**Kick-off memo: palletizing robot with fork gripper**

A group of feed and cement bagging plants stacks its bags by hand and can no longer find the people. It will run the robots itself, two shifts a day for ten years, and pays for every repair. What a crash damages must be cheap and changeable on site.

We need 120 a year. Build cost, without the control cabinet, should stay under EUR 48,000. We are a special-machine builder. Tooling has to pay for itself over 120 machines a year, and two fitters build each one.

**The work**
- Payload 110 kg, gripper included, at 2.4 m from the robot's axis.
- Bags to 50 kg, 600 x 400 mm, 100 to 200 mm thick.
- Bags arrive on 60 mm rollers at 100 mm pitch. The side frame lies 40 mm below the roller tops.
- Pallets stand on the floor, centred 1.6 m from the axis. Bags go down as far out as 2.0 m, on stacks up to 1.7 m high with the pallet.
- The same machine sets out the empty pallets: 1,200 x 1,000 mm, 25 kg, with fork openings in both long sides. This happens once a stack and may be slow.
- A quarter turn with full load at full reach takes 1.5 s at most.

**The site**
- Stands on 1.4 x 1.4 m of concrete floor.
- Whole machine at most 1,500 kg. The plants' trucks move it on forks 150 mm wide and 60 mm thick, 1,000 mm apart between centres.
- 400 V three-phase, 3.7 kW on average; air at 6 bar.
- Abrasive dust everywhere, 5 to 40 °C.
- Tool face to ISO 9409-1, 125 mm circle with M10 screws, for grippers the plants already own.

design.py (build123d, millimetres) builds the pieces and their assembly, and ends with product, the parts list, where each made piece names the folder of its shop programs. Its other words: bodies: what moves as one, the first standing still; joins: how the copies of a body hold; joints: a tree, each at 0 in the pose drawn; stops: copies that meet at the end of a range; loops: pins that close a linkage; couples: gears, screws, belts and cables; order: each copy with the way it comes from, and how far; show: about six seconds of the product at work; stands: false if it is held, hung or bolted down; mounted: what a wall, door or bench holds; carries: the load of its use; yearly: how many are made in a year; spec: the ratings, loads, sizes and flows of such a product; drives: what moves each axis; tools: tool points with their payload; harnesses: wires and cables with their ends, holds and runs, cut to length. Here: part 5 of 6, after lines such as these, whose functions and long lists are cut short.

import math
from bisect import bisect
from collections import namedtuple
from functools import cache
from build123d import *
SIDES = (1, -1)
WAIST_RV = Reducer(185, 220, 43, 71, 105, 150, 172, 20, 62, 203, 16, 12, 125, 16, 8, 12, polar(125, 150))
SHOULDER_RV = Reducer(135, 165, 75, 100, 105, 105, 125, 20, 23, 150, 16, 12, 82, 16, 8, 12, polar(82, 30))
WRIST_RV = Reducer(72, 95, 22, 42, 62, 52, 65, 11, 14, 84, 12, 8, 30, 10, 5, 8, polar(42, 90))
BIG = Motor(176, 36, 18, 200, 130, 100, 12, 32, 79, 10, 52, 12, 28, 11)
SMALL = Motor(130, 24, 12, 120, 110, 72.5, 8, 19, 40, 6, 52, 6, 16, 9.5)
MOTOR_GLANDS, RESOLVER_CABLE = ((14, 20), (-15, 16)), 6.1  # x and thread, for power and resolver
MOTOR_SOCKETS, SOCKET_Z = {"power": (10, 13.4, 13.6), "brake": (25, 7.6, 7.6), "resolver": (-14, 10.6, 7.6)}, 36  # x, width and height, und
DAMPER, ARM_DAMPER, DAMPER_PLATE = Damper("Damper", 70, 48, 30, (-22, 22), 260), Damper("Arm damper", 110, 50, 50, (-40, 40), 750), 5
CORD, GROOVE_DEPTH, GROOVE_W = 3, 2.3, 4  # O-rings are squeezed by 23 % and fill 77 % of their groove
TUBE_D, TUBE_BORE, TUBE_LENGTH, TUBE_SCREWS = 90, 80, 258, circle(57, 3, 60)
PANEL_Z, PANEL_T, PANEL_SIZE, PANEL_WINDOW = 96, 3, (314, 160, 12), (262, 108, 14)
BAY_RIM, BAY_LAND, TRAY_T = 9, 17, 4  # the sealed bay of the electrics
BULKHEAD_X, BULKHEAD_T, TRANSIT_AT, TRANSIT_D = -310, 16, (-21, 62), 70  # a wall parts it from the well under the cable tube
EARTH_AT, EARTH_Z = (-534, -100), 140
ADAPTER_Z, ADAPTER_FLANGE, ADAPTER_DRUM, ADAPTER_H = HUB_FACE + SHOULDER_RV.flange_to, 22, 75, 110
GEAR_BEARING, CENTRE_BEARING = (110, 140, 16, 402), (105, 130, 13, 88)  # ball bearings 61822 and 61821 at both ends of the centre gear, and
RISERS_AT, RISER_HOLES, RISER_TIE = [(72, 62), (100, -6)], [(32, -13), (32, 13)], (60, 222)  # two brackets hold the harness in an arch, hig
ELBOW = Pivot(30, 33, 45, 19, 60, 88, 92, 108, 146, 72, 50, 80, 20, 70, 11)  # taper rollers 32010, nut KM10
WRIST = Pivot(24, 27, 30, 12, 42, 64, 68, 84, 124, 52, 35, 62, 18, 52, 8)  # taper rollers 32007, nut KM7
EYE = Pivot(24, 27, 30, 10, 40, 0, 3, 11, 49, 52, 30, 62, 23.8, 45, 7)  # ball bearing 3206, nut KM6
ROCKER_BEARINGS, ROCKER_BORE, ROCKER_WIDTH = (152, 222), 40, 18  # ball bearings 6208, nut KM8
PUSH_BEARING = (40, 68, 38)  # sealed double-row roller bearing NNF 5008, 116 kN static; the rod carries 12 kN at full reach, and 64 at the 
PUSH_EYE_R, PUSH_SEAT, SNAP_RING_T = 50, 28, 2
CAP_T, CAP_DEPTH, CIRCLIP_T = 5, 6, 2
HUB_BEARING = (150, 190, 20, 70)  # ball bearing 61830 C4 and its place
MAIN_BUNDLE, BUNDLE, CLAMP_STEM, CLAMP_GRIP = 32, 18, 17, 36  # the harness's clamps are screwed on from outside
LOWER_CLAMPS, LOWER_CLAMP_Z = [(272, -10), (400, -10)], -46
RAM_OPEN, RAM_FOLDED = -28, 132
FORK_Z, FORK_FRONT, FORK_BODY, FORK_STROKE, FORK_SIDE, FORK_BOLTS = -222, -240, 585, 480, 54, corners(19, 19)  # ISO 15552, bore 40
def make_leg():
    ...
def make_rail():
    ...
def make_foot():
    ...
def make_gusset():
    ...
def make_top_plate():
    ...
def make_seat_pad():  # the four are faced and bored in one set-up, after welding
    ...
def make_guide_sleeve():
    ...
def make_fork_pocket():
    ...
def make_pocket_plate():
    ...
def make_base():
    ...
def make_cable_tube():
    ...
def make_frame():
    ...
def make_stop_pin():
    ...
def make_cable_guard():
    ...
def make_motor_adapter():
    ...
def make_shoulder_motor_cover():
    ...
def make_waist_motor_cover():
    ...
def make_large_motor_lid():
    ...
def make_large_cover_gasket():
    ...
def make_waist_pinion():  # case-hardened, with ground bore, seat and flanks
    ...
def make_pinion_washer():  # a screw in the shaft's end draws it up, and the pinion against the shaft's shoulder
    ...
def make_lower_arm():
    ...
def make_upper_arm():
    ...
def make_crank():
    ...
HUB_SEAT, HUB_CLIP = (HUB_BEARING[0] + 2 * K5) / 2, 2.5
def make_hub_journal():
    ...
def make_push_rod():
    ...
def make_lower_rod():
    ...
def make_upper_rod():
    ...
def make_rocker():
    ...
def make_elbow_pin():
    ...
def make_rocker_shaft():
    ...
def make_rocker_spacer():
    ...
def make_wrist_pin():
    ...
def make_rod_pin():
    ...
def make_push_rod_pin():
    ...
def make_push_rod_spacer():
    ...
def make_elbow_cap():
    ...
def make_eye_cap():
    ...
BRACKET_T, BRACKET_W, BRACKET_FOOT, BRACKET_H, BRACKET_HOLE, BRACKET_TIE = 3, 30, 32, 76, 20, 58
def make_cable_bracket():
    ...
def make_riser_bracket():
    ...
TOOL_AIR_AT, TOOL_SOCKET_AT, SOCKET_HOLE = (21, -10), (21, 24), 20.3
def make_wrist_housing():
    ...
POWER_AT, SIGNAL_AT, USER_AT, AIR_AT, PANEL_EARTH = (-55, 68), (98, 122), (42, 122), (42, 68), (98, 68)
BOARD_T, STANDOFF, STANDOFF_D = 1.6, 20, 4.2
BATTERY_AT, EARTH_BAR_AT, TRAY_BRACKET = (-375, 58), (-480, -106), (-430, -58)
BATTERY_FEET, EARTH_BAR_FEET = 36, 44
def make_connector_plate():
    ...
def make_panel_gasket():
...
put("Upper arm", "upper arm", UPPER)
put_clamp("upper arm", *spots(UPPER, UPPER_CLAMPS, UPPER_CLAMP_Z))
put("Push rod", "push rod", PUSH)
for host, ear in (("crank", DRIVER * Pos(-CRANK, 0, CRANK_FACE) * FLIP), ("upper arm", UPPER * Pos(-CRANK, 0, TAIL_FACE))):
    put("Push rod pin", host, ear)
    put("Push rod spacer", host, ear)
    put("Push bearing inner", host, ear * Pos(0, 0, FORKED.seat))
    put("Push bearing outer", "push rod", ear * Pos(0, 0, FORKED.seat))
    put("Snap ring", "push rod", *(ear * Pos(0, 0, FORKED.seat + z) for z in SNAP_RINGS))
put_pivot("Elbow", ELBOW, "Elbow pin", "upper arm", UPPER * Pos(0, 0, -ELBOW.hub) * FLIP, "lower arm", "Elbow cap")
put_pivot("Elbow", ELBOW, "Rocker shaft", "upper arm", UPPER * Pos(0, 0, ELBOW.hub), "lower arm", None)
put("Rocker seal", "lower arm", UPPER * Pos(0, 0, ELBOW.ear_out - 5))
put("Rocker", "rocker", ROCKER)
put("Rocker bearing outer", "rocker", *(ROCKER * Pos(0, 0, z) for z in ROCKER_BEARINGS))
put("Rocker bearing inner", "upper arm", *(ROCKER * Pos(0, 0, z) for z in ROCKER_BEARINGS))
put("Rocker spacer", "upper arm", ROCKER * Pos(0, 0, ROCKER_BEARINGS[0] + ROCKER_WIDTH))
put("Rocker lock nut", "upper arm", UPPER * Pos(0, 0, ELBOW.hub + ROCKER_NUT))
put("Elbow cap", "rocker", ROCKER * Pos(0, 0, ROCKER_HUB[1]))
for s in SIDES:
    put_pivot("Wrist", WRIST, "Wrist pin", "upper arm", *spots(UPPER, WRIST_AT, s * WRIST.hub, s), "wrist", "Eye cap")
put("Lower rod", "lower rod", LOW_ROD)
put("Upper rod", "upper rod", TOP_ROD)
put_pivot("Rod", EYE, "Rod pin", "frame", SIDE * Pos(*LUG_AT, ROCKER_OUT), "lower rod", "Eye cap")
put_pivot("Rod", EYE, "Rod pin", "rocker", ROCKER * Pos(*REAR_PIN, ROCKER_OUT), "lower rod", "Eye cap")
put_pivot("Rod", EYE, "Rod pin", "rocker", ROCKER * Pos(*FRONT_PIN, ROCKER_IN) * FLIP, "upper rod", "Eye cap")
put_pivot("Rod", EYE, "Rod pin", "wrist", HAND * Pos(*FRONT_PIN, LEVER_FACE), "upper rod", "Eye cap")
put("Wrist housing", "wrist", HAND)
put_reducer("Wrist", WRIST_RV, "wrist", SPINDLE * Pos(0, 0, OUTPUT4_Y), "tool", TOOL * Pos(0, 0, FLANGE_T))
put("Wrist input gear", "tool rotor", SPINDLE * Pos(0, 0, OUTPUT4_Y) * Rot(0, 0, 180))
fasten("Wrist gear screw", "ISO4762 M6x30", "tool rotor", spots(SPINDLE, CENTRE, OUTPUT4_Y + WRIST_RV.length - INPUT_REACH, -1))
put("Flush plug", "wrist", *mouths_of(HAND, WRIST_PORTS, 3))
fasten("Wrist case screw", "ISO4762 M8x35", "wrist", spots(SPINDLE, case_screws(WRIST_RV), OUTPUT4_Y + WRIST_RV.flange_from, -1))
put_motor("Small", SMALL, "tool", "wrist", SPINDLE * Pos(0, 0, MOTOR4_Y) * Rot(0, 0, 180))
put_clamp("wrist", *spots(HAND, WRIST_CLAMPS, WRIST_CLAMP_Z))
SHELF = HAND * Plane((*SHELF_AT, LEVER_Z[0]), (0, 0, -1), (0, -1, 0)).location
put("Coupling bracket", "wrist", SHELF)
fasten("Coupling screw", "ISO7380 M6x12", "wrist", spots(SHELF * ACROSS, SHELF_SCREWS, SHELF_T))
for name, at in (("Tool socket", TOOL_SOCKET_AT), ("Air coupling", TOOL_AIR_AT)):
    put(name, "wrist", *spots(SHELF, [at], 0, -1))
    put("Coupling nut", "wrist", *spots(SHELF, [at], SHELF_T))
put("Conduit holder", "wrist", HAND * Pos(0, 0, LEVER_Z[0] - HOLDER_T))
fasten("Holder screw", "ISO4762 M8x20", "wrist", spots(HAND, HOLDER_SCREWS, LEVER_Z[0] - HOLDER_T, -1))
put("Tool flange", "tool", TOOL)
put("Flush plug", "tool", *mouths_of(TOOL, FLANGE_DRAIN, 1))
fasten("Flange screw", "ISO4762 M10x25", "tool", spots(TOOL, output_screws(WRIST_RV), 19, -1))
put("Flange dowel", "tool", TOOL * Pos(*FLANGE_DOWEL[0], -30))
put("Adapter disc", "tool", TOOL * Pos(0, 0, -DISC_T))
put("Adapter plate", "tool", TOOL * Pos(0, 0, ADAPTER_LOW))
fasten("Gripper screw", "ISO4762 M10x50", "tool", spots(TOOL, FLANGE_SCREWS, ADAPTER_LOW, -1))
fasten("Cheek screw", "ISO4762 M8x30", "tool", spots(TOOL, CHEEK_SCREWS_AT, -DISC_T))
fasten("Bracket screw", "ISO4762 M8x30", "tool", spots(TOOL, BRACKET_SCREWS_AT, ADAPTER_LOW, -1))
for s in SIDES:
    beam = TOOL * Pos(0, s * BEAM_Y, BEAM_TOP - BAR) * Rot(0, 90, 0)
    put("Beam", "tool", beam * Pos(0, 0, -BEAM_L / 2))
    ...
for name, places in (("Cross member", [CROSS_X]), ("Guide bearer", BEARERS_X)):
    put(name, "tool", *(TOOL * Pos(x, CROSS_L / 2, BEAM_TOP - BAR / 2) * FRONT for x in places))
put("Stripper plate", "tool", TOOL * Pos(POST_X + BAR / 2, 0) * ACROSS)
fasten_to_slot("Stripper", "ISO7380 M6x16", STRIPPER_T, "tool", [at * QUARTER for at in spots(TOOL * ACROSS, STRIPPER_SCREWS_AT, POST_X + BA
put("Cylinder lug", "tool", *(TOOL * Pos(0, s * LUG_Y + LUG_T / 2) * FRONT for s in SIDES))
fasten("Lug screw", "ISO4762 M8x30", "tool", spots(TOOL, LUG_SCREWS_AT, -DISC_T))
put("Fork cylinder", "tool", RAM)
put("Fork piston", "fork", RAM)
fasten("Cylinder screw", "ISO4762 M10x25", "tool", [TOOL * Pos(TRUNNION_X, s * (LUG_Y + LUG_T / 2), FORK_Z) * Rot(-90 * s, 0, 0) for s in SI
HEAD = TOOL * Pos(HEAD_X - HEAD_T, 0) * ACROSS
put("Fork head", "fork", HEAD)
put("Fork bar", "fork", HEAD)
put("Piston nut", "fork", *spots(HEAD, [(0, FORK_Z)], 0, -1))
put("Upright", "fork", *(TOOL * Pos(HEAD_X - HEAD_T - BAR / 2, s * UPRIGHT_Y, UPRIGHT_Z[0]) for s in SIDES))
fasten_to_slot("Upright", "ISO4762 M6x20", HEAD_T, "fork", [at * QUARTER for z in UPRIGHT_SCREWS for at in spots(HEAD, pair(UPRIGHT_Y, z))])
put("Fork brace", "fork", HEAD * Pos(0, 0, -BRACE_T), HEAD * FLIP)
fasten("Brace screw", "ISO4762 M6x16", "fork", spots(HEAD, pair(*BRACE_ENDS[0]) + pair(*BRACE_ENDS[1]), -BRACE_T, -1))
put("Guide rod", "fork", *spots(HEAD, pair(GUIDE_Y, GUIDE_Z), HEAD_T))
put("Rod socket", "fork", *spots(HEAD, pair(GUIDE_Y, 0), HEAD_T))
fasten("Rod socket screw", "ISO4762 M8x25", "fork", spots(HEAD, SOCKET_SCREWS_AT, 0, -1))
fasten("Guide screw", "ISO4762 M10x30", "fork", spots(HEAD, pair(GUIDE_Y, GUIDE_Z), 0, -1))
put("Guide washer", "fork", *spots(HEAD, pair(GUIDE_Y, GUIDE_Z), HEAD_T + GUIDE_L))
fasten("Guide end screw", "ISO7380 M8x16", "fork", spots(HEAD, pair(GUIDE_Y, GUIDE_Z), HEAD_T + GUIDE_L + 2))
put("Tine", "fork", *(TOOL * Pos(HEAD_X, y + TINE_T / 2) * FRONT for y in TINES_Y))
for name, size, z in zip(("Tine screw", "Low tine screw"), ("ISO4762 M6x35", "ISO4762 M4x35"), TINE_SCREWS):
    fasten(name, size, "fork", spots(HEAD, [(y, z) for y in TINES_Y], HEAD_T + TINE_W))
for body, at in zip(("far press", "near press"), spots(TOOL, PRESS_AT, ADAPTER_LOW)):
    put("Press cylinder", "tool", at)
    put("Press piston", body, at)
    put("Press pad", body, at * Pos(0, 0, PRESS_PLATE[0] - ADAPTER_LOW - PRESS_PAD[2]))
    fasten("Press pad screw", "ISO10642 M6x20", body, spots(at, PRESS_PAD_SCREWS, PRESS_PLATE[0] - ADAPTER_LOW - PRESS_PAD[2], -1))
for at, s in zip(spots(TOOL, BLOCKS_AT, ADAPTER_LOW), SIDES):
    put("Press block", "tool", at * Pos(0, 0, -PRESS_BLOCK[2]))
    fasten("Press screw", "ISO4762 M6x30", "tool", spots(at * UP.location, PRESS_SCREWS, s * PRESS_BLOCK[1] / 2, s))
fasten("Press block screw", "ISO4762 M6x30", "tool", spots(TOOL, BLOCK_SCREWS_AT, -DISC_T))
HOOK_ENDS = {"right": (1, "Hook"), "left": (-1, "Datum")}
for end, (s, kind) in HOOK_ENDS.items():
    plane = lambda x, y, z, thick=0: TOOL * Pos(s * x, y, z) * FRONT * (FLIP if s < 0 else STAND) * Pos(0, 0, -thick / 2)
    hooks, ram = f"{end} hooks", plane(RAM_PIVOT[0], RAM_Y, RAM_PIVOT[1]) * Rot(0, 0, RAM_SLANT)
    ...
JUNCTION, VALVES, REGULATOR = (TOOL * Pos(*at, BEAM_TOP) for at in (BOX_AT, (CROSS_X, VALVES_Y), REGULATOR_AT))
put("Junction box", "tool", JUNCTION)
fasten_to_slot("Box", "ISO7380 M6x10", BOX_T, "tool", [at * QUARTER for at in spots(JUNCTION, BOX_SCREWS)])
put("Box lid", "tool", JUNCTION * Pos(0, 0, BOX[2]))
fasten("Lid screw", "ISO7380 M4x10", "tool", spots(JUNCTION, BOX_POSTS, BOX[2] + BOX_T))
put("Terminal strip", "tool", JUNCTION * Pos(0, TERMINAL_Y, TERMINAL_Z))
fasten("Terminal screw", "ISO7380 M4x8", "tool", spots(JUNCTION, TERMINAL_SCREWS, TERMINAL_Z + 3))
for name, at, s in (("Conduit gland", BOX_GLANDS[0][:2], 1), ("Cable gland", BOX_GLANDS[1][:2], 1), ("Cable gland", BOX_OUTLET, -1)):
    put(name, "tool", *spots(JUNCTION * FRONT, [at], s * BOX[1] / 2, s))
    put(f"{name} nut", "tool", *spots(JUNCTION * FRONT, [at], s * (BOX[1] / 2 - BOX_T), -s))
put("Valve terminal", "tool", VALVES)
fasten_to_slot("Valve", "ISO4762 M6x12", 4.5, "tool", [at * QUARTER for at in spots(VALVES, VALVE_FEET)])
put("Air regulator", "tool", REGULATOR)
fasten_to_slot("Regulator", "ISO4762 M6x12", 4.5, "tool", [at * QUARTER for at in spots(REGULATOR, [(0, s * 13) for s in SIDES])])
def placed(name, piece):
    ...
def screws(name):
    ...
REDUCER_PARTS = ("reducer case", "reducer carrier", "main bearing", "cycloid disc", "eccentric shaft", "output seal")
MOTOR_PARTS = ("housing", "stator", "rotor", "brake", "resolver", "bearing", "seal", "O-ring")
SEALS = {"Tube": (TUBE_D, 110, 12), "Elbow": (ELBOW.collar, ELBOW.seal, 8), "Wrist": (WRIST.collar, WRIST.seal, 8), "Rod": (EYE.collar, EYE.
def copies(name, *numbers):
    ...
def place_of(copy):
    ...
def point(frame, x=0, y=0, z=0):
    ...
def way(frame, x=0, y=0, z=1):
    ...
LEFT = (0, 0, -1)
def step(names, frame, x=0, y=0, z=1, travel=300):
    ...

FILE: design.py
def along(name, *numbers, axis=(0, 0, 1), travel=70):
    """Steps that bring copies in along their own axis, one step for each direction."""
    steps = {}
    for copy in copies(name, *numbers):
        steps.setdefault(tuple(round(v, 4) + 0 for v in way(place_of(copy), *axis)), step([], place_of(copy), *axis, travel))["put"].append(copy)
    return list(steps.values())


def round_corner(name, lift, away, *numbers, axis=(0, 0, 1)):
    """Steps for copies that come in from the side, then along their own axis; away gives a copy's way out."""
    return [{"put": [copy], "path": [[lift * v for v in way(place_of(copy), *axis)], [400 * v for v in away(place_of(copy))]]} for copy in copies(name, *numbers)]


def winding(names, frame, *moves):
    """A step of several straight moves, from the copies' place outward."""
    return {"put": names, "path": [[math.hypot(*move) * v for v in way(frame, *move)] for move in moves]}


def group(name, steps, frame, *direction, travel=400):
    return [{"group": name, "steps": steps}, step(f"@{name}", frame, *direction, travel=travel)]


def share(name, k, of):
    """The numbers of the k-th of several equal lots of a piece's copies."""
    count = len(PLACES[name]) // of
    return range((k - 1) * count + 1, k * count + 1)


def unit(names, k=1, of=1):
    return [copy for name in names for copy in copies(name, *share(name, k, of))]


def reducer_unit(axis, k=1, of=1):
    return unit([f"{axis} {part}" for part in (*REDUCER_PARTS, *(f"{which} O-ring" for which in ("case", *OUTPUT_RINGS[axis])))], k, of)


def gear_steps(axis, k=1):
    return [*along(f"{axis} input gear", k, axis=DOWN, travel=120), *along(f"{axis} gear screw", k)]


def motor_steps(size, k, of, cover, number, pinion=()):
    at = place_of(f"{size} motor housing-{k}")
    return [*group(f"motor {number}", [{"put": unit([f"{size} motor {part}" for part in MOTOR_PARTS], k, of)}, *pinion], at, travel=150),
            *along(f"{size} motor screw", *share(f"{size} motor screw", k, of), travel=280), *along(f"{size} cover gasket", 2 * k - 1),
            *group(f"cover {number}", [{"put": [cover]}, *along(f"{size} motor gland", k), *along("Resolver gland", number)], at, travel=60), *along("Cover screw", *share("Cover screw", number, 4))]


def damper_steps(size, *numbers):
    return [*along(size.name, *numbers, travel=30), *along(f"{size.name} screw", *(2 * k - j for k in numbers for j in (1, 0)), travel=size.height + 15)]


def clamp_steps(k, frame, *moves):
    """A clamp is closed loosely on the harness at the bench, and drawn in with it through a window. Its stem's screw and its ear screws are tightened from outside."""
    return [winding([f"Harness clamp-{k}"], frame, *moves), *along("Clamp screw", k)]


def bearing(name, k):
    return [f"{name} bearing outer-{k}", f"{name} bearing inner-{k}"]


def pivot_steps(name, k, pin, cap):
    at = place_of(pin)
    return [step(part, at, travel=75 if name == "Rod" else 220) for part in (pin, f"{name} seal-{k}", bearing(name, k), *[f"Rod circlip-{k}"] * (name == "Rod"), f"{name} lock nut-{k}", cap)]


def slot_nuts(*names):
    return [copy for name in names for copy in copies(f"{name} nut")]


DOWN = (0, 0, -1)
ARM_ORDER = [
    {"put": ["Frame-1"]},
    *group("waist reducer", [{"put": [*reducer_unit("Waist"), "Waist centre bearing-1"]},
                             *group("centre gear", [{"put": ["Waist centre gear-1"]}, step(bearing("Gear", 1), WAIST)], WAIST)], WAIST, *DOWN), *along("Waist case screw"),
    *group("base", [{"put": ["Base-1"]}, *along("Waist dowel"), *damper_steps(DAMPER, 1, 2), *along("Drain plug", travel=30)], BASE, *DOWN),
    *along("Waist output screw", travel=280), *along("Tube seal", axis=DOWN), step("Tube O-ring-1", BASE, *DOWN), step("Cable tube-1", BASE, *DOWN, 480), *along("Tube screw", travel=220), *along("Tube brush"), *along("Earth screw"),
    *along("Stop pin", travel=300), *along("Stop washer"), *along("Stop screw"), *damper_steps(ARM_DAMPER, 1, 2), *along("Cable guard", axis=LEFT), *along("Guard screw"),
    *(s for k in range(1, 5) for s in group(f"pocket {k}", [{"put": [f"Pocket plate-{k}"]}, step(f"Fork pocket-{k}", STAND)], place_of(f"Pocket plate-{k}"), 0, 1, 0)),
    *along("Pocket screw"), *along("Cable bracket", 2, 3), *along("Cable bracket screw", travel=140), *along("Riser bracket"), *along("Riser screw"),
    *motor_steps("Large", 1, 3, "Waist motor cover-1", 1, [step("Waist pinion-1", WAIST, *DOWN), step("Pinion washer-1", WAIST, *DOWN), *along("Pinion screw")]),
    *group("lower arm", [
        {"put": ["Crank-1"]}, *damper_steps(ARM_DAMPER, 4), step("Hub journal-1", SIDE, *LEFT), step(bearing("Hub", 1), SIDE, *LEFT),
        step("Hub circlip-1", SIDE, *LEFT),
        *group("lower arm casting", [{"put": ["Lower arm-1"]}, *damper_steps(DAMPER, 3, 4), *damper_steps(ARM_DAMPER, 3)], SIDE, *LEFT)], SIDE, 1, 1, 0, travel=600),
    *along("Shoulder dowel", travel=120),
    *(s for k in (1, 2) for s in (
        step(reducer_unit("Shoulder", k, 2), place_of(f"Motor adapter-{k}")), *along("Shoulder output screw", *share("Shoulder output screw", k, 2), travel=150),
        *along("Motor adapter", k, travel=120), *along("Shoulder case screw", *share("Shoulder case screw", k, 2)), *along("Oil plug", k),
        *motor_steps("Large", k + 1, 3, f"Shoulder motor cover-{k}", k + 1, gear_steps("Shoulder", k)))),
    *group("push rod", [{"put": ["Push rod-1"]}, *(step(bearing("Push", k), SIDE) for k in (1, 2)), *along("Snap ring", 1, 3, axis=DOWN), *along("Snap ring", 2, 4), *along("Push rod spacer", axis=DOWN)], PUSH, 1, 0, 0),
    *along("Push rod pin", 1, travel=140),
    step("Upper arm-1", LOWER, 1, 0, 0, 400),
    *pivot_steps("Elbow", 1, "Elbow pin-1", "Elbow cap-1"), *pivot_steps("Elbow", 2, "Rocker shaft-1", "Rocker seal-1"),
    *along("Push rod pin", 2, travel=140),
    *group("wrist", [{"put": ["Wrist housing-1"]}, step(reducer_unit("Wrist"), SPINDLE, *DOWN), *along("Wrist case screw"),
                     *group("flange", [{"put": ["Tool flange-1"]}, *along("Wrist dowel")], TOOL, *DOWN), *along("Flange screw"),
                     *clamp_steps(5, HAND, (0, 0, 20), (0, 300, 0)), *along("Conduit holder", axis=LEFT), *along("Holder screw"),
                     *group("couplings", [{"put": ["Coupling bracket-1"]}, *along("Tool socket"), *along("Air coupling"), *along("Coupling nut")], HAND, *LEFT, travel=60), *along("Coupling screw", travel=40),
                     *motor_steps("Small", 1, 1, "Wrist motor cover-1", 4, gear_steps("Wrist"))], HAND, 1, 0, 0),
    *pivot_steps("Wrist", 1, "Wrist pin-1", "Eye cap-1"), *pivot_steps("Wrist", 2, "Wrist pin-2", "Eye cap-2"),
    *along("Flush plug", travel=40),
    *group("rocker", [{"put": ["Rocker-1"]}, step(bearing("Rocker", 1), SIDE, *LEFT), step("Rocker spacer-1", SIDE), step(bearing("Rocker", 2), SIDE)], SIDE),
    step("Rocker lock nut-1", SIDE), step("Elbow cap-2", SIDE),
    step("Lower rod-1", SIDE), step("Upper rod-1", TOP_ROD, 0, 1, 0), *(s for k in range(1, 5) for s in pivot_steps("Rod", k, f"Rod pin-{k}", f"Eye cap-{k + 2}")),
    *group("bottom cover", [{"put": ["Bottom cover-1"]}, step([*copies("Standoff", 5, 6, 7, 8), "Cable bracket stud-1"], TRAY, *DOWN), step("Resolver board-1", TRAY), *along("Board screw", 5, 6, 7, 8),
                            step(["Battery-1", "Earth bar-1", "Cable bracket-1", "Bottom gasket-1"], TRAY), *along("Cable bracket nut"), *along("Earth bar screw"), *along("Battery screw")], BASE, *DOWN),
    *along("Bottom screw"),
    *group("connector plate", [{"put": ["Connector plate-1"]}, step([*copies("Standoff", 1, 2, 3, 4), "Earth stud-1"], PANEL, *DOWN), *along("Earth nut"), *along("Release button"), *along("Button nut"),
                               *along("Power socket"), *along("Socket screw"), *along("Power socket nut"), *along("Signal socket"), *along("User socket"), *along("Air inlet"), *along("Socket nut"),
                               step("Brake board-1", PANEL), *along("Board screw", 1, 2, 3, 4), *along("Panel gasket")], PANEL, *DOWN),
    *along("Panel screw"), winding(["Cable transit-1"], BASE, (-28, 0, 0), (0, 0, 50), (-60, 0, 0), (0, 0, 200)),
    *(s for k, (x, _) in enumerate(LOWER_CLAMPS, 1) for s in clamp_steps(k, LOWER, (0, 0, 20), (520 - x, -22, 0), (0, 0, 200))),
    *clamp_steps(3, UPPER, (0, 0, 10), (-112, 0, 0), (0, -250, 0)), *clamp_steps(4, UPPER, (0, 0, 10), (36, 0, 0), (0, 150, 0)),
]
GRIPPER_ORDER = [
    *group("adapter", [
        {"put": ["Adapter plate-1"]}, step("Adapter disc-1", TOOL), step("Flange dowel-1", TOOL), step(copies("Cylinder bracket"), TOOL), *along("Bracket screw"),
        step(copies("Cylinder plate"), TOOL), *along("Plate screw"), *along("Clevis foot", axis=(1, 0, 0)), *along("Clevis foot screw"),
        step(copies("Cylinder lug") + copies("Press block"), TOOL, *DOWN), *along("Lug screw"), *along("Press block screw"),
        *(step([f"Press cylinder-{k}", f"Press piston-{k}"], TOOL, *DOWN) for k in (1, 2)), *along("Press screw")], TOOL, *DOWN),
    *along("Gripper screw"),
    *group("gripper frame", [
        {"put": copies("Cross member") + copies("Guide bearer")}, step(slot_nuts("Cross back", "Pad", "Valve", "Regulator", "Box"), TOOL, 0, 1, 0, 700),
        *(s for k, side in enumerate(SIDES, 1) for s in group(f"beam {k}", [
            {"put": [f"Beam-{k}"]},
            step([c for c in slot_nuts("Toe", "Pillow", "Cross foot", "Post foot") if side * (TOOL.inverse() * place_of(c)).position.Y > 0], TOOL, 1, 0, 0, 1250),
            *along("Beam cap", 2 * k - 1, 2 * k)], TOOL, 0, side, 0)),
        *round_corner("Cross angle", 8, lambda _: (0, 0, 1), axis=(1, 0, 1)),
        *(s for name in ("Cross foot screw", "Cross back screw") for s in round_corner(name, 36, lambda _: (0, 0, 1))),
        step(copies("Adapter cheek"), TOOL), *along("Toe screw"),
        step(copies("Guide pad"), TOOL, *DOWN), *along("Pad screw"), step(copies("Guide block"), TOOL, *DOWN), *along("Block screw"),
        *group("fork", [{"put": copies("Upright")}, step(slot_nuts("Upright"), TOOL, travel=320), step(["Fork head-1", "Fork bar-1"], HEAD), *along("Upright screw"), step(copies("Fork brace"), HEAD, *DOWN),
                        *along("Brace screw"), step(copies("Tine"), HEAD), *along("Tine screw"), *along("Low tine screw"), step(copies("Rod socket"), HEAD), *along("Rod socket screw"),
                        step(copies("Guide rod"), HEAD), *along("Guide screw")], HEAD, *DOWN, travel=800),
        *along("Guide washer", travel=30), *along("Guide end screw", travel=30),
        *group("stripper", [{"put": copies("Post")}, step(slot_nuts("Stripper", "Post back"), TOOL, travel=360), *along("Post cap"), *along("Stripper plate"), *along("Stripper screw")],
               TOOL, 1, 0, 0, travel=900),
        *along("Post washer"), *along("Post screw", travel=100), step(copies("Post angle"), TOOL, 1, 0, -1, 60), *along("Post foot screw", travel=25), *along("Post back screw", travel=25),
        *group("junction box", [{"put": ["Junction box-1"]}, *along("Terminal strip", travel=100), *along("Terminal screw"),
                                *along("Conduit gland"), *along("Conduit gland nut", travel=15), *along("Cable gland"), *along("Cable gland nut", travel=15)], TOOL),
        *along("Box screw", travel=100), *along("Valve terminal"), *along("Valve screw"), *along("Air regulator"), *along("Regulator screw")], TOOL, *DOWN),
    *along("Cheek screw"), winding(["Fork cylinder-1", "Fork piston-1"], TOOL, (60, 0, 0), (0, 0, -60), (900, 0, 0)), *along("Cylinder screw", travel=30), *along("Piston nut"),
    winding(copies("Press pad"), TOOL, (0, 0, -60), (900, 0, 0)), *along("Press pad screw"),
    *(s for k, (_, kind) in enumerate(HOOK_ENDS.values(), 1) for s in (
        *group(f"hook shaft {k}", [{"put": [f"{kind} shaft-1"]}, step(f"Hook lever-{k}", TOOL, 0, -1, 0), *along("Lever pin", k),
                                   *(step([f"Pillow block-{n}", f"Pillow insert-{n}"], TOOL, 0, side, 0) for n, side in zip((2 * k - 1, 2 * k), SIDES)),
                                   *along("Set screw", 2 * k - 1, 2 * k)], TOOL, travel=100),
        *along("Pillow screw", *share("Pillow screw", k, 2)),
        *(step(f"{name}-{n}", TOOL, 0, side, 0, 80) for name in ("Hook", "Locking bush") for n, side in zip((2 * k - 1, 2 * k), SIDES)),
        step([f"{kind} cylinder-1", f"{kind} piston-1"], TOOL, travel=80))),
    *along("Clevis pin"), *along("Clevis clip", axis=(-1, 0, 0), travel=20),
]
CLOSING_ORDER = [  # after the harnesses are laid
    *along("Large cover gasket", 2, 4, 6), *along("Large motor lid"), step("Small cover gasket-2", HAND, 1, 0, 0), step("Small motor lid-1", HAND, 1, 0, 0), *along("Motor lid screw", travel=25),
    *along("Box lid", travel=12), *along("Lid screw", travel=15), *along("Hatch gasket"), *along("Hatch"), *along("Hatch screw"),
    *group("pedestal", [{"put": copies("Foot")}, step(copies("Leg"), STAND), step(copies("Rail", 1, 3, 5, 7), STAND, travel=800), step(copies("Rail", 2, 4, 6, 8), STAND),
                        *along("Gusset", axis=(1, 0, 0), travel=150), step("Top plate-1", STAND), step(copies("Seat pad"), STAND), *along("Guide sleeve")], STAND, *DOWN),
    *(s for name in ("Base washer", "Base bolt") for s in round_corner(name, 120, lambda at: (0, math.copysign(1, at.position.Y), 0), 1, 2, 3, 4)),
    *along("Base washer", 5, 6, 7, 8), *along("Base nut"),
]
SHOW = [{"move": {"right hooks": RAM_FOLDED, "left hooks": RAM_FOLDED}, "seconds": 0.9},
        {"move": {"shoulder": 22, "elbow": 38}, "seconds": 1},
        {"move": {"far press": 195, "near press": 195}, "seconds": 0.6},
        {"move": {"shoulder": -12, "elbow": -10}, "seconds": 0.9},
        {"move": {"waist": -100, "tool": 90}, "seconds": 1.3},
        {"move": {"shoulder": 40, "elbow": 36}, "seconds": 1},
        {"move": {"fork": FORK_STROKE}, "seconds": 0.9},
        {"move": {"shoulder": 0, "elbow": 0, "far press": 0, "near press": 0}, "seconds": 0.9},
        {"move": {"waist": 0, "tool": 0, "fork": 0, "right hooks": 0, "left hooks": 0}, "seconds": 1.3}]

# ---------------------------------------------------------------- wiring
# The controller stands in a cabinet of its own, with the four servo drives, a fuse for each supply, and two monitored contactors in series by which the stop circuit cuts drives and brakes.
# Power socket:  3 x 400 V from each drive, 12 A to axes 1 to 3 (4 x 2.5) and 4 A to axis 4 (4 x 1.5); RELEASE, 24 V 3 A from behind the contactors; HAND, 24 V while the cabinet's key switch is held.
#                Its leading earth contact bonds its housing and feeds the earth bar: base, connector plate, each motor and each screen have a terminal there.
# Brake board:   feeds each 24 V brake (2 x 0.5, in the motor's cable) from RELEASE, or from HAND over its button. A closed brake has no live lead, and its 0 V is earthed in the cabinet.
# Signal socket: 24 V 0.1 A and the RS-485 link to the resolver board, which excites and reads the four resolvers (6 x 0.25). With the cabinet off it counts turns on 0.3 mA, for a year on one battery.
# User socket:   24 V 0.3 A and IO-Link, over the tool socket on the wrist and the junction box to the gripper's valve terminal, which also reads ten reed switches.
# Air inlet:     6 bar over the coupling on the wrist and the regulator to the valve terminal, and two hoses to each cylinder.
# All arm cables are torsion cables for 360 degrees a metre. Tied with the waist at zero, they stand loose along its axis for 0.52 m: 320 degrees a metre at the ends of its range.
MOTORS = {1: ("Large", BIG, 1), 2: ("Large", BIG, 2), 3: ("Large", BIG, 3), 4: ("Small", SMALL, 1)}
TAILS = {1: 122, 2: 76, 3: 76, 4: 98}  # of the cores, from gland to plug


def resolver_nets(k):
    return ["EXC+", "EXC-", f"SIN{k}+", f"SIN{k}-", f"COS{k}+", f"COS{k}-"]


def lead_end(on, by, frame, at, out, **more):
    return {"on": on, "by": by, "at": point(frame, *at), "out": way(frame, *out), **more}


def tie(copy, frame, at, direction, **more):
    return {"tie": copy, "at": point(frame, *at), "along": way(frame, *direction), **more}


def on_bracket(k, bundle):
    return tie(f"Cable bracket-{k}", place_of(f"Cable bracket-{k}"), (-bundle / 2 - 0.5, 0, BRACKET_TIE), (0, 1, 0))


def on_riser(k):
    return tie(f"Riser bracket-{k}", place_of(f"Riser bracket-{k}"), (-MAIN_BUNDLE / 2 - 0.5, *RISER_TIE), (0, 0, 1))


def in_gland(copy):
    return {"by": copy, "at": point(place_of(copy), z=16), "along": way(place_of(copy))}


def in_clamp(copy):
    return {"by": copy, "at": point(place_of(copy), z=BUNDLE / 2 + CLAMP_STEM), "along": way(place_of(copy), 1, 0, 0)}


def stripped(frame, at, direction, body):
    return {"by": "strip", "at": point(frame, *at), "along": way(frame, *direction), "body": body}


def via(frame, *points):
    return [point(frame, *p) for p in points]

def cable(kind, start, end, nets, first, second, colours, amps):
    return {"kind": kind, "from": start, "to": end, "cores": [[net, str(a), str(b), colour, 0 if net == "PE" else amps] for net, a, b, colour in zip(nets, first, second, colours.split())]}


def hose(size, start, end):
    return {"kind": f"black PU hose {size}x{size - 2}", "d": size, "from": start, "to": end}


USER_NETS, USER_COLOURS, EARTH_WIRE = ["L+", "L-", "CQ"], "brown blue black", "4 mm2 green-yellow"
POWER_PINS = {str(k + 1): point(PANEL, POWER_AT[0] + 6 * (k % 12) - 30, POWER_AT[1] + 16 * (k // 12) - 8, 18) for k in range(15)}
ARM_HARNESS = {
    "name": "Arm", "after": "Clamp screw-4",
    "ends": {"power": lead_end("Power socket-1", "ferrule", PANEL, (*POWER_AT, 18), (0, 0, 1), pins=POWER_PINS),
             "contact": lead_end("Power socket-1", "ferrule", PANEL, (POWER_AT[0] - 40, POWER_AT[1], 18), (0, 0, 1)),
             "bar": lead_end("Earth bar-1", "ferrule", TRAY, (*EARTH_BAR_AT, TRAY_T + 14), (0, 0, 1), row=way(TRAY, 1, 0, 0), pitch=6),
             "earth": lead_end("Earth screw-1", "ring M6", BASE, (*EARTH_AT, EARTH_Z), (1, 0, 0), row=way(BASE)),
             "plate": lead_end("Earth stud-1", "ring M6", PANEL, (*PANEL_EARTH, PANEL_T), (-1, 1, 0), row=way(PANEL)),
             "cores": stripped(BASE, (TRAY_BRACKET[0] - 30, -21, 66), (-1, 0, 0), "stand"),
             "user": lead_end("User socket-1", "M12 4", PANEL, (*USER_AT, 14), (0, 0, 1)),
             "air": lead_end("Air inlet-1", "fitting", PANEL, (*AIR_AT, 14), (0, 0, 1)),
             "supply": {"board": "Brake board-1", "ref": "J1"}, "brakes": {"board": "Brake board-1", "ref": "J2"}, "resolvers": {"board": "Resolver board-1", "ref": "J2"},
             "tool socket": lead_end("Tool socket-1", "lead", SHELF, (*TOOL_SOCKET_AT, 14), (0, 0, 1)),
             "coupling": lead_end("Air coupling-1", "fitting", SHELF, (*TOOL_AIR_AT, 14), (0, 0, 1))},
    "holds": {"base": on_bracket(1, MAIN_BUNDLE + 1), "riser": on_riser(1), "frame": on_riser(2), "right": on_bracket(2, 17), "left": on_bracket(3, 17),
              "wall": {"by": "Cable transit-1", "at": point(BASE, BULKHEAD_X, *TRANSIT_AT), "along": way(BASE, 1, 0, 0)},
              **{name: in_clamp(copy) for name, copy in zip(("lower1", "lower2", "upper1", "upper2", "wrist"), copies("Harness clamp"))},
              **{f"split{k}": {"at": point(WAIST, 260, s * 530, 520), "along": way(WAIST, 0, 0.7 * s, 1)} for k, s in ((2, 1), (3, -1))}},
    "runs": [["cores", 30, "base"], ["power", 135, "cores"], ["brakes", 130, "cores"], ["bar", 125, "cores"], ["user", 160, "base"], ["air", 180, "base"], ["power", 100, "supply"],
             {"via": ["resolvers", 350, *via(BASE, (-490, 10, 110), (-470, 30, 110)), "base"], "cover": "ties"},
             ["contact", 125, "bar"], ["bar", 150, "earth"], ["bar", 290, "plate"],
             ["base", 121, "wall", 930, *via(BASE, (-200, -15, 42), (-60, -5, 42), (0, 0, 150)), *via(WAIST, (0, 6, 440)), "riser"],
             {"via": ["riser", 250, *via(WAIST, (34, 40, 716), (86, 24, 738), (138, 12, 716)), "frame"], "cover": "ties"},
             ["frame", 440, *via(WAIST, (150, 50, 535), (90, 125, 500), (25, 160, 545)), "power gland1"], ["frame", 360, *via(WAIST, (145, 45, 565), (90, 105, 535), (25, 132, 565)), "resolver gland1"],
             *({"via": ["frame", length, *via(WAIST, (172, 10 + s * 8, 570), (222, s * 50, 508)), side], "cover": "sleeve"} for side, s, length in (("left", 1, 250), ("right", -1, 265))),
             *({"via": [side, 435, *via(WAIST, (250, s * 340, 485), (260, s * 455, 480)), f"split{k}"], "cover": "sleeve"} for side, k, s in (("left", 2, 1), ("right", 3, -1))),
             *([f"split{k}", 125, f"{which} gland{k}"] for k in (2, 3) for which in ("power", "resolver")),
             {"via": ["frame", 660, *via(SHOULDER, (-85, -170, 8), (-25, -210, 0), (35, -140, 0), (45, 20, 0)), "lower1"], "cover": "braid"},
             {"via": ["lower1", 128, "lower2"], "cover": "braid"},
             {"via": ["lower2", 897, *via(LOWER, (680, 15, 0), (820, 30, 0)), *via(UPPER, (20, 0, 0), (130, 90, 0)), "upper1"], "cover": "braid"},
             {"via": ["upper1", 497, "upper2"], "cover": "braid"},
             {"via": ["upper2", 427, *via(UPPER, (900, 32, 0)), *via(HAND, (-10, -20, 0)), "wrist"], "cover": "braid"},
             ["wrist", 190, "power gland4"], ["wrist", 225, "resolver gland4"],
             ["wrist", 215, *via(HAND, (132, -92, 0), (150, -78, 72)), "tool socket"], ["wrist", 185, *via(HAND, (130, -92, 10)), "coupling"]],
    "wires": [*([net, f"power.{k + 12}", f"supply.{k}", f"0.75 mm2 {colour}", 2.7] for k, (net, colour) in enumerate((("RELEASE", "red"), ("GND", "blue"), ("HAND", "white")), 1)),
              *(["PE", f"bar.{k}", f"{end}.1", EARTH_WIRE, 0] for k, end in enumerate(("contact", "earth", "plate"), 1)), ["PE", "bar.12", "resolvers.29", "0.34 mm2 green-yellow", 0]],
    "cables": [cable("3x0.5 robot cable", "user", "tool socket", USER_NETS, (1, 3, 4), (1, 3, 4), USER_COLOURS, 0.3), hose(8, "air", "coupling")]}
# Each motor has a power cable with a brake pair, and a resolver cable. Each passes its own gland, which takes its screen all round, and is plugged in under the lid.
for k, (size, m, copy) in MOTORS.items():
    (body, shield), (mm2, amps) = PLACES[f"{size} motor housing"][copy - 1], (2.5, 12) if m == BIG else (1.5, 4)
    for which, part, plug in (("power", "stator", "Mega-Fit 2x2"), ("brake", "stator", "Micro-Fit 2"), ("resolver", "resolver", "Micro-Fit 2x3")):
        ARM_HARNESS["ends"][f"{which}{k}"] = lead_end(f"{size} motor {part}-{copy}", plug, shield, (MOTOR_SOCKETS[which][0], 0, m.length + SOCKET_Z), (0, -1, 0), row=way(shield, 1, 0, 0), fitted_in_place=True)
    for which, fitting in (("power", f"{size} motor gland-{copy}"), ("resolver", f"Resolver gland-{k}")):
        ARM_HARNESS["holds"][f"{which} gland{k}"] = in_gland(fitting)
        ARM_HARNESS["ends"][f"{which} cores{k}"] = stripped(place_of(fitting), (0, 0, -8), DOWN, body)
        ARM_HARNESS["runs"] += [[f"{which} gland{k}", 24, f"{which} cores{k}", TAILS[k], f"{which}{k}"]]
    ARM_HARNESS["runs"] += [[f"power cores{k}", TAILS[k] + 5, f"brake{k}"]]
    # A core's net, colour and size, current, and its pins in the base and at the motor
    cores = [*((f"{phase}{k}", f"{colour} {mm2} mm2", amps, f"power.{3 * k - 3 + j}", f"power{k}.{j}") for j, (phase, colour) in enumerate(zip("UVW", ("brown", "black", "grey")), 1)),
             ("PE", f"green-yellow {mm2} mm2", 0, f"bar.{2 * k + 2}", f"power{k}.4"), (f"BRAKE{k}", "red 0.5 mm2", 0.75, f"brakes.{k}", f"brake{k}.1"), ("GND", "blue 0.5 mm2", 0.75, f"brakes.{k + 4}", f"brake{k}.2"),
             ("PE", "screen", 0, f"bar.{2 * k + 3}", None)]
    pairs = list(enumerate(zip(resolver_nets(k), "white brown green yellow grey pink".split()), 1))
    ARM_HARNESS["cables"] += [
        {"kind": f"4x{mm2} + 2x0.5 screened robot cable", "d": m.cable, "from": "cores", "to": f"power cores{k}", "cores": [[net, str(7 * k - 7 + j), str(j), wire, load] for j, (net, wire, load, *_) in enumerate(cores, 1)]},
        {"kind": "6x0.25 screened robot cable", "from": "resolvers", "to": f"resolver cores{k}",
         "cores": [[net, str(6 * k - 6 + j), str(j), colour, 0.033] for j, (net, colour) in pairs] + [["PE", str(24 + k), "7", "screen", 0]]}]
    for j, (net, wire, load, in_base, at_motor) in enumerate(cores, 1):
        ARM_HARNESS["wires"] += [[net, in_base, f"cores.{7 * k - 7 + j}", wire if at_motor else "1.5 mm2 green-yellow", load], *[[net, f"power cores{k}.{j}", at_motor, wire, load]] * bool(at_motor)]
    ARM_HARNESS["wires"] += [[net, f"resolver cores{k}.{j}", f"resolver{k}.{j}", f"0.25 mm2 {colour}", 0.033] for j, (net, colour) in pairs]
HARNESSES = [
    ARM_HARNESS,
    {"name": "Tool", "after": "Clevis clip-4",  # unplugged at the wrist, it comes off with the gripper
     "ends": {"plug": lead_end("Tool socket-1", "M12 4", SHELF, (*TOOL_SOCKET_AT, -16), DOWN), "coupling": lead_end("Air coupling-1", "fitting", SHELF, (*TOOL_AIR_AT, -18), DOWN),
              "terminals": lead_end("Terminal strip-1", "spring", JUNCTION, (-20, TERMINAL_Y - 15, 24), (0, -1, 0), row=way(JUNCTION, 1, 0, 0), pitch=5),
              "regulator": lead_end("Air regulator-1", "fitting", REGULATOR, REGULATOR_IN, (0, 1, 0))},
     "holds": {"foot": tie("Conduit holder-1", HAND, (203, 245, 92), (0.3, 1, 0)), "holder": tie("Conduit holder-1", HAND, (243, 385, 98), (0.35, 1, 0)),
               "mouth": {"at": point(HAND, 172, 130, 88), "along": way(HAND, 0.2, 1, 0)}, "inlet": in_gland("Conduit gland-1"), "outlet": in_gland("Cable gland-2")},
     "runs": [["plug", 92, "mouth"], ["coupling", 133, "mouth"], {"via": ["mouth", 120, "foot", 146, "holder"], "cover": "conduit 26"},
              {"via": ["holder", 1680, *via(HAND, (320, 470, 108), (425, 430, 130), (540, 320, 130), (800, 105, 25), (915, -40, -75), (925, -180, -160), (840, -290, -230), (690, -340, -245)), "inlet"], "cover": "conduit 26"},
              ["inlet", 115, "terminals"], ["inlet", 245, *via(JUNCTION, (-36, TERMINAL_Y, 48)), "outlet"], ["outlet", 220, *via(REGULATOR, (-20, 50, 35), (30, 75, 80)), "regulator"]],
     "cables": [cable("3x0.5 robot cable", "plug", "terminals", USER_NETS, (1, 3, 4), (1, 2, 3), USER_COLOURS, 0.3), hose(8, "coupling", "regulator")]},
    {"name": "Serial link", "after": "@connector plate",
     "ends": {"socket": lead_end("Signal socket-1", "solder", PANEL, (*SIGNAL_AT, 14), (0, 0, 1), row=way(PANEL, 1, 0, 0), pitch=3), "board": {"board": "Resolver board-1", "ref": "J1"}},
     "runs": [["socket", 120, "board"]], "cables": [cable("4x0.25 screened cable", "socket", "board", ["+24V", "GND", "A", "B", "PE"], range(1, 6), range(1, 6), "brown blue white green screen", 0.1)]},
    {"name": "Battery lead", "after": "Battery screw-2",
     "ends": {"battery": lead_end("Battery-1", "lead", TRAY, (*BATTERY_AT, TRAY_T + 20), (0, 0, 1)), "board": {"board": "Resolver board-1", "ref": "J3"}},
     "runs": [{"via": ["battery", 90, "board"], "cover": "twisted"}], "wires": [["VBAT", "battery.1", "board.1", "AWG24 red", 0.0003], ["GND", "battery.2", "board.2", "AWG24 black", 0.0003]]},
    {"name": "Valve cable", "after": "Clevis clip-4",
     "ends": {"terminals": lead_end("Terminal strip-1", "spring", JUNCTION, (28, TERMINAL_Y - 15, 24), (0, -1, 0), row=way(JUNCTION, 1, 0, 0), pitch=5),
              "valves": lead_end("Valve terminal-1", "M12 4", VALVES, (10, -56, 22), (0, -1, 0))},
     "holds": {"gland": in_gland("Cable gland-1")},
     "runs": [["terminals", 115, "gland"], ["gland", 500, *via(JUNCTION, (60, -165, 26), (92, -110, 22), (88, 100, 18), (30, 160, 20)), "valves"]],
     "cables": [{**cable("3x0.75 cable", "terminals", "valves", USER_NETS, (1, 2, 3), (1, 3, 4), USER_COLOURS, 0.3), "d": 7.6}]},
    {"name": "Air supply", "after": "Clevis clip-4",
     "ends": {"regulator": lead_end("Air regulator-1", "fitting", REGULATOR, REGULATOR_OUT, (1, 0, 0)), "valves": lead_end("Valve terminal-1", "fitting", VALVES, VALVE_SUPPLY, (1, 0, 0))},
     "runs": [["regulator", 255, *via(VALVES, (105, -150, 80), (100, -60, 30)), "valves"]], "cables": [hose(8, "regulator", "valves")]}]
# Each cylinder's two hoses: its valve, then for each port its place and way out on the cylinder, and the points on the way there.
HOSES = [("Press cylinder-2", 1, [((62, 0, PRESS_PORTS[1]), (1, 0, 0), [(140, -30, -165)]), ((62, 0, PRESS_PORTS[0]), (1, 0, 0), [(160, 15, -95), (156, -45, -90), (115, -118, -68)])]),
         ("Hook cylinder-1", 0, [((RAM_PORTS[0], PORT_H, -6), (0, 0, -1), [(160, 15, -85), (172, -60, 5)]), ((RAM_PORTS[1] - 6, PORT_H, 0), (-1, 0, 0), [(176, 20, -55), (195, -80, 60), (270, -190, 78)])]),
         ("Datum cylinder-1", 2, [((RAM_PORTS[0], PORT_H, 6), (0, 0, 1), [(0, 60, -100), (-160, 0, -60), (-175, -100, 25)]),
                                 ((RAM_PORTS[1] - 6, PORT_H, 0), (-1, 0, 0), [(0, 70, -80), (-170, 30, -45), (-200, -110, 65), (-290, -195, 80)])]),
         ("Fork cylinder-1", 3, [((FORK_SIDE / 2 + 10, 0, FORK_PORTS[1] - 6), (0, 0, -1), [(140, 85, -160), (200, 45, -220)]), ((FORK_SIDE / 2 + 10, 0, FORK_PORTS[0] + 6), (0, 0, 1), [(80, 85, -135), (-60, 50, -205)])]),
         ("Press cylinder-1", 4, [((62, 0, PRESS_PORTS[1]), (1, 0, 0), []), ((62, 0, PRESS_PORTS[0]), (1, 0, 0), [])])]
HOSE_LENGTHS = [(335, 495), (310, 295), (620, 828), (328, 465), (210, 168)]
for cylinder, station, ports in HOSES:
    for letter, z, length, (at, out, points) in zip("AB", VALVE_PORTS, HOSE_LENGTHS[station], ports):
        HARNESSES.append({"name": f"Hose {station + 1}{letter}", "after": "Clevis clip-4", "cables": [hose(6, "valve", "port")], "runs": [["valve", length, *via(TOOL, *points), "port"]],
                          "ends": {"valve": lead_end("Valve terminal-1", "fitting", VALVES, (-44, VALVE_STATIONS[station], z), (-1, 0, 0)),
                                   "port": lead_end(cylinder, "fitting", place_of(cylinder), at, out)}})
SENSORS = [("Hook cylinder-1", 0, 46, (RAM_SWITCHES[0], 21, 0), (-1, 0, 0), 345, [(162, 10, -55), (180, -80, 30), (192, -175, 48)]),
           ("Hook cylinder-1", 0, 60, (RAM_SWITCHES[1], 21, 0), (-1, 0, 0), 410, [(165, 10, -40), (190, -80, 45), (290, -180, 50)]),
           ("Datum cylinder-1", 2, 46, (RAM_SWITCHES[0], 21, 0), (-1, 0, 0), 640, [(0, 75, -65), (-165, 20, -45), (-185, -110, 40), (-195, -180, 48)]),
           ("Datum cylinder-1", 2, 60, (RAM_SWITCHES[1], 21, 0), (-1, 0, 0), 740, [(0, 85, -55), (-170, 20, -40), (-205, -110, 50), (-290, -185, 52)]),
           ("Fork cylinder-1", 3, 46, (26, 0, FORK_SWITCHES[1] - 12), (0, 0, -1), 310, [(125, 85, -140), (180, 40, -210)]),
           ("Fork cylinder-1", 3, 60, (26, 0, FORK_SWITCHES[0] + 12), (0, 0, 1), 420, [(80, 90, -115), (-50, 42, -198)]),
           ("Press cylinder-2", 1, 60, (47, *PRESS_SWITCHES[0]), (1, 0, 0), 324, [(160, 30, -20), (140, -60, 0), (90, -135, 12)]),
           ("Press cylinder-2", 1, 46, (47, *PRESS_SWITCHES[1]), (1, 0, 0), 338, [(158, 30, -110), (145, -60, -150), (90, -135, -178)]),
           ("Press cylinder-1", 4, 60, (47, *PRESS_SWITCHES[0]), (1, 0, 0), 179, [(104, 124, -28)]),
           ("Press cylinder-1", 4, 46, (47, *PRESS_SWITCHES[1]), (1, 0, 0), 198, [(110, 112, -125)])]
for k, (cylinder, station, z, at, out, length, points) in enumerate(SENSORS, 1):
    HARNESSES.append({"name": f"Reed switch {k}", "after": "Clevis clip-4", "runs": [["input", length, *via(TOOL, *points), "switch"]],
                      "cables": [cable("2x0.14 flex cable", "input", "switch", ["L+", f"IN{k}"], (1, 3), (1, 2), "brown blue", 0.01)],
                      "ends": {"input": lead_end("Valve terminal-1", "M8 3", VALVES, (-34, VALVE_STATIONS[station], z), (-1, 0, 0), keyed="numbered sleeve"),
                               "switch": lead_end(cylinder, "lead", place_of(cylinder), at, out)}})


if __name__ == "__main__":
    assembly = Compound(children=[
        *placed("Foot", make_foot()),  # Foot
        *placed("Leg", make_leg()),  # Leg
        *placed("Rail", make_rail()),  # Rail
        *placed("Gusset", make_gusset()),  # Gusset
        *placed("Top plate", make_top_plate()),  # Top plate
        *placed("Seat pad", make_seat_pad()),  # Seat pad
        *placed("Guide sleeve", make_guide_sleeve()),  # Guide sleeve
        *placed("Base", make_base()),  # Base
        *placed("Base washer", sleeve(25, 44, 4)),  # Base washer
        *screws("Base bolt"),  # Base bolt
        *placed("Base nut", nut(24, 36, 21.5)),  # Base nut
        *placed("Pocket plate", make_pocket_plate()),  # Pocket plate
        *placed("Fork pocket", make_fork_pocket()),  # Fork pocket
        *screws("Pocket screw"),  # Pocket screw
        *placed("Cable tube", make_cable_tube()),  # Cable tube
        *screws("Tube screw"),  # Tube screw
        *placed("Tube O-ring", o_ring(TUBE_D, CORD)),  # Tube O-ring
        *placed("Tube brush", brush_grommet()),  # Tube brush
        *screws("Earth screw"),  # Earth screw
        *placed("Cable transit", cable_transit()),  # Cable transit
        *placed("Arm damper", damper(ARM_DAMPER)),  # Arm damper
        *screws("Arm damper screw"),  # Arm damper screw
        *placed("Damper", damper(DAMPER)),  # Damper
        *screws("Damper screw"),  # Damper screw
        *placed("Drain plug", drain_plug()),  # Drain plug
        *placed("Connector plate", make_connector_plate()),  # Connector plate
        *placed("Panel gasket", make_panel_gasket()),  # Panel gasket
        *screws("Panel screw"),  # Panel screw
        *placed("Power socket", power_socket()),  # Power socket
        *screws("Socket screw"),  # Socket screw
        *placed("Power socket nut", nut(4, 7, 3.2)),  # Power socket nut
        *placed("Signal socket", gland(20, 26, 24, 0, 14)),  # Signal socket
        *placed("User socket", gland(20, 24, 16, 0, 14)),  # User socket
        *placed("Air inlet", gland(20, 24, 18, 6, 14)),  # Air inlet
        *placed("Socket nut", nut(20, 24, 4)),  # Socket nut
        *placed("Release button", release_button()),  # Release button
        *placed("Button nut", nut(16, 19, 3)),  # Button nut
        *placed("Earth stud", clinch_stud()),  # Earth stud
        *placed("Earth nut", nut(6, 10, 5.2)),  # Earth nut
        *placed("Bottom cover", make_bottom_cover()),  # Bottom cover
        *screws("Bottom screw"),  # Bottom screw
        *placed("Bottom gasket", make_bottom_gasket()),  # Bottom gasket
        *placed("Hatch gasket", make_hatch_gasket()),  # Hatch gasket
        *placed("Hatch", make_hatch()),  # Hatch
        *screws("Hatch screw"),  # Hatch screw
        *placed("Brake board", make_brake_board()),  # Brake board
        *placed("Resolver board", make_resolver_board()),  # Resolver board
        *placed("Standoff", sleeve(3, STANDOFF_D, STANDOFF)),  # Standoff
        *screws("Board screw"),  # Board screw
        *placed("Battery", footed_box((56, 32, 20), BATTERY_FEET)),  # Battery
        *screws("Battery screw"),  # Battery screw
        *placed("Earth bar", footed_box((76, 10, 14), EARTH_BAR_FEET)),  # Earth bar
        *screws("Earth bar screw"),  # Earth bar screw
        *placed("Cable bracket stud", clinch_stud()),  # Cable bracket stud
        *placed("Cable bracket nut", nut(6, 10, 5.2)),  # Cable bracket nut
        *placed("Cable bracket", make_cable_bracket()),  # Cable bracket
        *screws("Cable bracket screw"),  # Cable bracket screw

        *placed("Riser bracket", make_riser_bracket()),  # Riser bracket
        *screws("Riser screw"),  # Riser screw
        *placed("Frame", make_frame()),  # Frame
        *placed("Flush plug", flush_plug()),  # Flush plug
        *placed("Waist reducer case", reducer_case(WAIST_RV)),  # Waist reducer case
        *placed("Waist main bearing", main_bearing(WAIST_RV)),  # Waist main bearing
        *placed("Waist output seal", reducer_seal(WAIST_RV)),  # Waist output seal
        *placed("Waist case O-ring", o_ring(2 * case_ring(WAIST_RV)[0] - CORD, CORD)),  # Waist case O-ring
        *placed("Waist reducer carrier", reducer_carrier(WAIST_RV, OUTPUT_RINGS["Waist"])),  # Waist reducer carrier
        *placed("Waist output O-ring", o_ring(2 * OUTPUT_RINGS["Waist"]["output"] - CORD, CORD)),  # Waist output O-ring
        *placed("Waist cycloid disc", reducer_disc(WAIST_RV)),  # Waist cycloid disc
        *placed("Waist eccentric shaft", reducer_crank(WAIST_RV)),  # Waist eccentric shaft
        *placed("Waist centre gear", centre_gear()),  # Waist centre gear
        *placed("Waist centre bearing", reducer_bearing(*CENTRE_BEARING[:3])),  # Waist centre bearing
        *placed("Waist dowel", diamond_pin(12, 30, 15)),  # Waist dowel
        *screws("Waist case screw"),  # Waist case screw
        *screws("Waist output screw"),  # Waist output screw
        *placed("Gear bearing inner", bearing_inner(*GEAR_BEARING[:3])),  # Gear bearing inner
        *placed("Gear bearing outer", bearing_outer(*GEAR_BEARING[:3])),  # Gear bearing outer
        *placed("Tube seal", lip_seal(*SEALS["Tube"])),  # Tube seal
        *placed("Stop pin", make_stop_pin()),  # Stop pin
        *placed("Stop washer", sleeve(8.4, 24, 2)),  # Stop washer
        *screws("Stop screw"),  # Stop screw
        *placed("Cable guard", make_cable_guard()),  # Cable guard
        *screws("Guard screw"),  # Guard screw
        *placed("Large motor housing", motor_housing(BIG)),  # Large motor housing
        *placed("Large motor stator", motor_stator(BIG)),  # Large motor stator
        *placed("Large motor brake", motor_brake(BIG)),  # Large motor brake
        *placed("Large motor resolver", motor_resolver(BIG)),  # Large motor resolver
        *placed("Large motor bearing", motor_bearing(BIG)),  # Large motor bearing
        *placed("Large motor seal", motor_seal(BIG)),  # Large motor seal
        *placed("Large motor O-ring", o_ring(BIG.spigot - 4.2, 2.3)),  # Large motor O-ring
        *placed("Large motor rotor", motor_rotor(BIG)),  # Large motor rotor
        *screws("Large motor screw"),  # Large motor screw
        *placed("Large cover gasket", make_large_cover_gasket()),  # Large cover gasket
        *placed("Waist motor cover", make_waist_motor_cover()),  # Waist motor cover
        *screws("Cover screw"),  # Cover screw
        *placed("Large motor lid", make_large_motor_lid()),  # Large motor lid
        *screws("Motor lid screw"),  # Motor lid screw
        *placed("Large motor gland", gland(20, 24, 26, BIG.cable, 8)),  # Large motor gland
        *placed("Resolver gland", gland(16, 20, 24, RESOLVER_CABLE, 8)),  # Resolver gland
        *placed("Waist pinion", make_waist_pinion()),  # Waist pinion
        *placed("Pinion washer", make_pinion_washer()),  # Pinion washer
        *screws("Pinion screw"),  # Pinion screw
        *placed("Shoulder reducer case", reducer_case(SHOULDER_RV)),  # Shoulder reducer case
        *placed("Shoulder main bearing", main_bearing(SHOULDER_RV)),  # Shoulder main bearing
        *placed("Shoulder output seal", reducer_seal(SHOULDER_RV)),  # Shoulder output seal
        *placed("Shoulder case O-ring", o_ring(2 * case_ring(SHOULDER_RV)[0] - CORD, CORD)),  # Shoulder case O-ring
        *placed("Shoulder reducer carrier", reducer_carrier(SHOULDER_RV, OUTPUT_RINGS["Shoulder"])),  # Shoulder reducer carrier
        *placed("Shoulder inner O-ring", o_ring(2 * OUTPUT_RINGS["Shoulder"]["inner"] - CORD, CORD)),  # Shoulder inner O-ring
        *placed("Shoulder outer O-ring", o_ring(2 * OUTPUT_RINGS["Shoulder"]["outer"] - CORD, CORD)),  # Shoulder outer O-ring
        *placed("Shoulder cycloid disc", reducer_disc(SHOULDER_RV)),  # Shoulder cycloid disc
        *placed("Shoulder eccentric shaft", reducer_crank(SHOULDER_RV)),  # Shoulder eccentric shaft
        *placed("Shoulder input gear", reducer_input(SHOULDER_RV, BIG, SHOULDER_RV.flange_to + ADAPTER_H)),  # Shoulder input gear
        *screws("Shoulder gear screw"),  # Shoulder gear screw
        *placed("Shoulder dowel", diamond_pin(12, 30, 15)),  # Shoulder dowel
        *screws("Shoulder output screw"),  # Shoulder output screw
        *placed("Motor adapter", make_motor_adapter()),  # Motor adapter
        *screws("Shoulder case screw"),  # Shoulder case screw
        *placed("Oil plug", plain_stud(12, 12, [(11, 0), (11, 12), (15, 12), (15, 40, 3)])),  # Oil plug
        *placed("Shoulder motor cover", make_shoulder_motor_cover()),  # Shoulder motor cover
        *placed("Lower arm", make_lower_arm()),  # Lower arm
        *placed("Harness clamp", hose_clamp()),  # Harness clamp
        *screws("Clamp screw"),  # Clamp screw
        *placed("Crank", make_crank()),  # Crank
        *placed("Hub journal", make_hub_journal()),  # Hub journal
        *placed("Hub bearing inner", bearing_inner(*HUB_BEARING[:3])),  # Hub bearing inner
        *placed("Hub bearing outer", bearing_outer(*HUB_BEARING[:3])),  # Hub bearing outer
        *placed("Hub circlip", circlip(147.4, 155.4, HUB_CLIP, 12)),  # Hub circlip
        *placed("Upper arm", make_upper_arm()),  # Upper arm
        *placed("Push rod", make_push_rod()),  # Push rod
        *placed("Push rod pin", make_push_rod_pin()),  # Push rod pin
        *placed("Push rod spacer", make_push_rod_spacer()),  # Push rod spacer
        *placed("Push bearing inner", bearing_inner(*PUSH_BEARING)),  # Push bearing inner
        *placed("Push bearing outer", grooved_outer()),  # Push bearing outer
        *placed("Snap ring", circlip(66, 73, SNAP_RING_T, 6)),  # Snap ring
        *placed("Elbow pin", make_elbow_pin()),  # Elbow pin
        *placed("Elbow seal", lip_seal(*SEALS["Elbow"])),  # Elbow seal
        *placed("Elbow bearing outer", bearing_outer(ELBOW.bore, ELBOW.outer, ELBOW.width, 2)),  # Elbow bearing outer
        *placed("Elbow bearing inner", bearing_inner(ELBOW.bore, ELBOW.outer, ELBOW.width, 2)),  # Elbow bearing inner
        *placed("Elbow lock nut", lock_nut(ELBOW.bore, ELBOW.nut, ELBOW.nut_width)),  # Elbow lock nut
        *placed("Elbow cap", make_elbow_cap()),  # Elbow cap
        *placed("Rocker shaft", make_rocker_shaft()),  # Rocker shaft
        *placed("Rocker seal", lip_seal(*SEALS["Rocker"])),  # Rocker seal
        *placed("Rocker", make_rocker()),  # Rocker
        *placed("Rocker bearing outer", bearing_outer(ROCKER_BORE, ELBOW.outer, ROCKER_WIDTH)),  # Rocker bearing outer
        *placed("Rocker bearing inner", bearing_inner(ROCKER_BORE, ELBOW.outer, ROCKER_WIDTH)),  # Rocker bearing inner
        *placed("Rocker spacer", make_rocker_spacer()),  # Rocker spacer
        *placed("Rocker lock nut", lock_nut(ROCKER_BORE, 58, 9)),  # Rocker lock nut
        *placed("Wrist pin", make_wrist_pin()),  # Wrist pin
        *placed("Wrist seal", lip_seal(*SEALS["Wrist"])),  # Wrist seal
        *placed("Wrist bearing outer", bearing_outer(WRIST.bore, WRIST.outer, WRIST.width, 1.8)),  # Wrist bearing outer
        *placed("Wrist bearing inner", bearing_inner(WRIST.bore, WRIST.outer, WRIST.width, 1.8)),  # Wrist bearing inner
        *placed("Wrist lock nut", lock_nut(WRIST.bore, WRIST.nut, WRIST.nut_width)),  # Wrist lock nut
        *placed("Eye cap", make_eye_cap()),  # Eye cap
        *placed("Lower rod", make_lower_rod()),  # Lower rod
        *placed("Upper rod", make_upper_rod()),  # Upper rod
        *placed("Rod pin", make_rod_pin()),  # Rod pin
        *placed("Rod seal", lip_seal(*SEALS["Rod"])),  # Rod seal
        *placed("Rod bearing outer", bearing_outer(EYE.bore, EYE.outer, EYE.width)),  # Rod bearing outer
        *placed("Rod bearing inner", bearing_inner(EYE.bore, EYE.outer, EYE.width)),  # Rod bearing inner
        *placed("Rod lock nut", lock_nut(EYE.bore, EYE.nut, EYE.nut_width)),  # Rod lock nut
        *placed("Rod circlip", circlip(55, 65, CIRCLIP_T, 12)),  # Rod circlip
        *placed("Wrist housing", make_wrist_housing()),  # Wrist housing
        *placed("Wrist reducer case", reducer_case(WRIST_RV)),  # Wrist reducer case
        *placed("Wrist main bearing", main_bearing(WRIST_RV)),  # Wrist main bearing
        *placed("Wrist output seal", reducer_seal(WRIST_RV)),  # Wrist output seal
        *placed("Wrist case O-ring", o_ring(2 * case_ring(WRIST_RV)[0] - CORD, CORD)),  # Wrist case O-ring
        *placed("Wrist reducer carrier", reducer_carrier(WRIST_RV, OUTPUT_RINGS["Wrist"])),  # Wrist reducer carrier
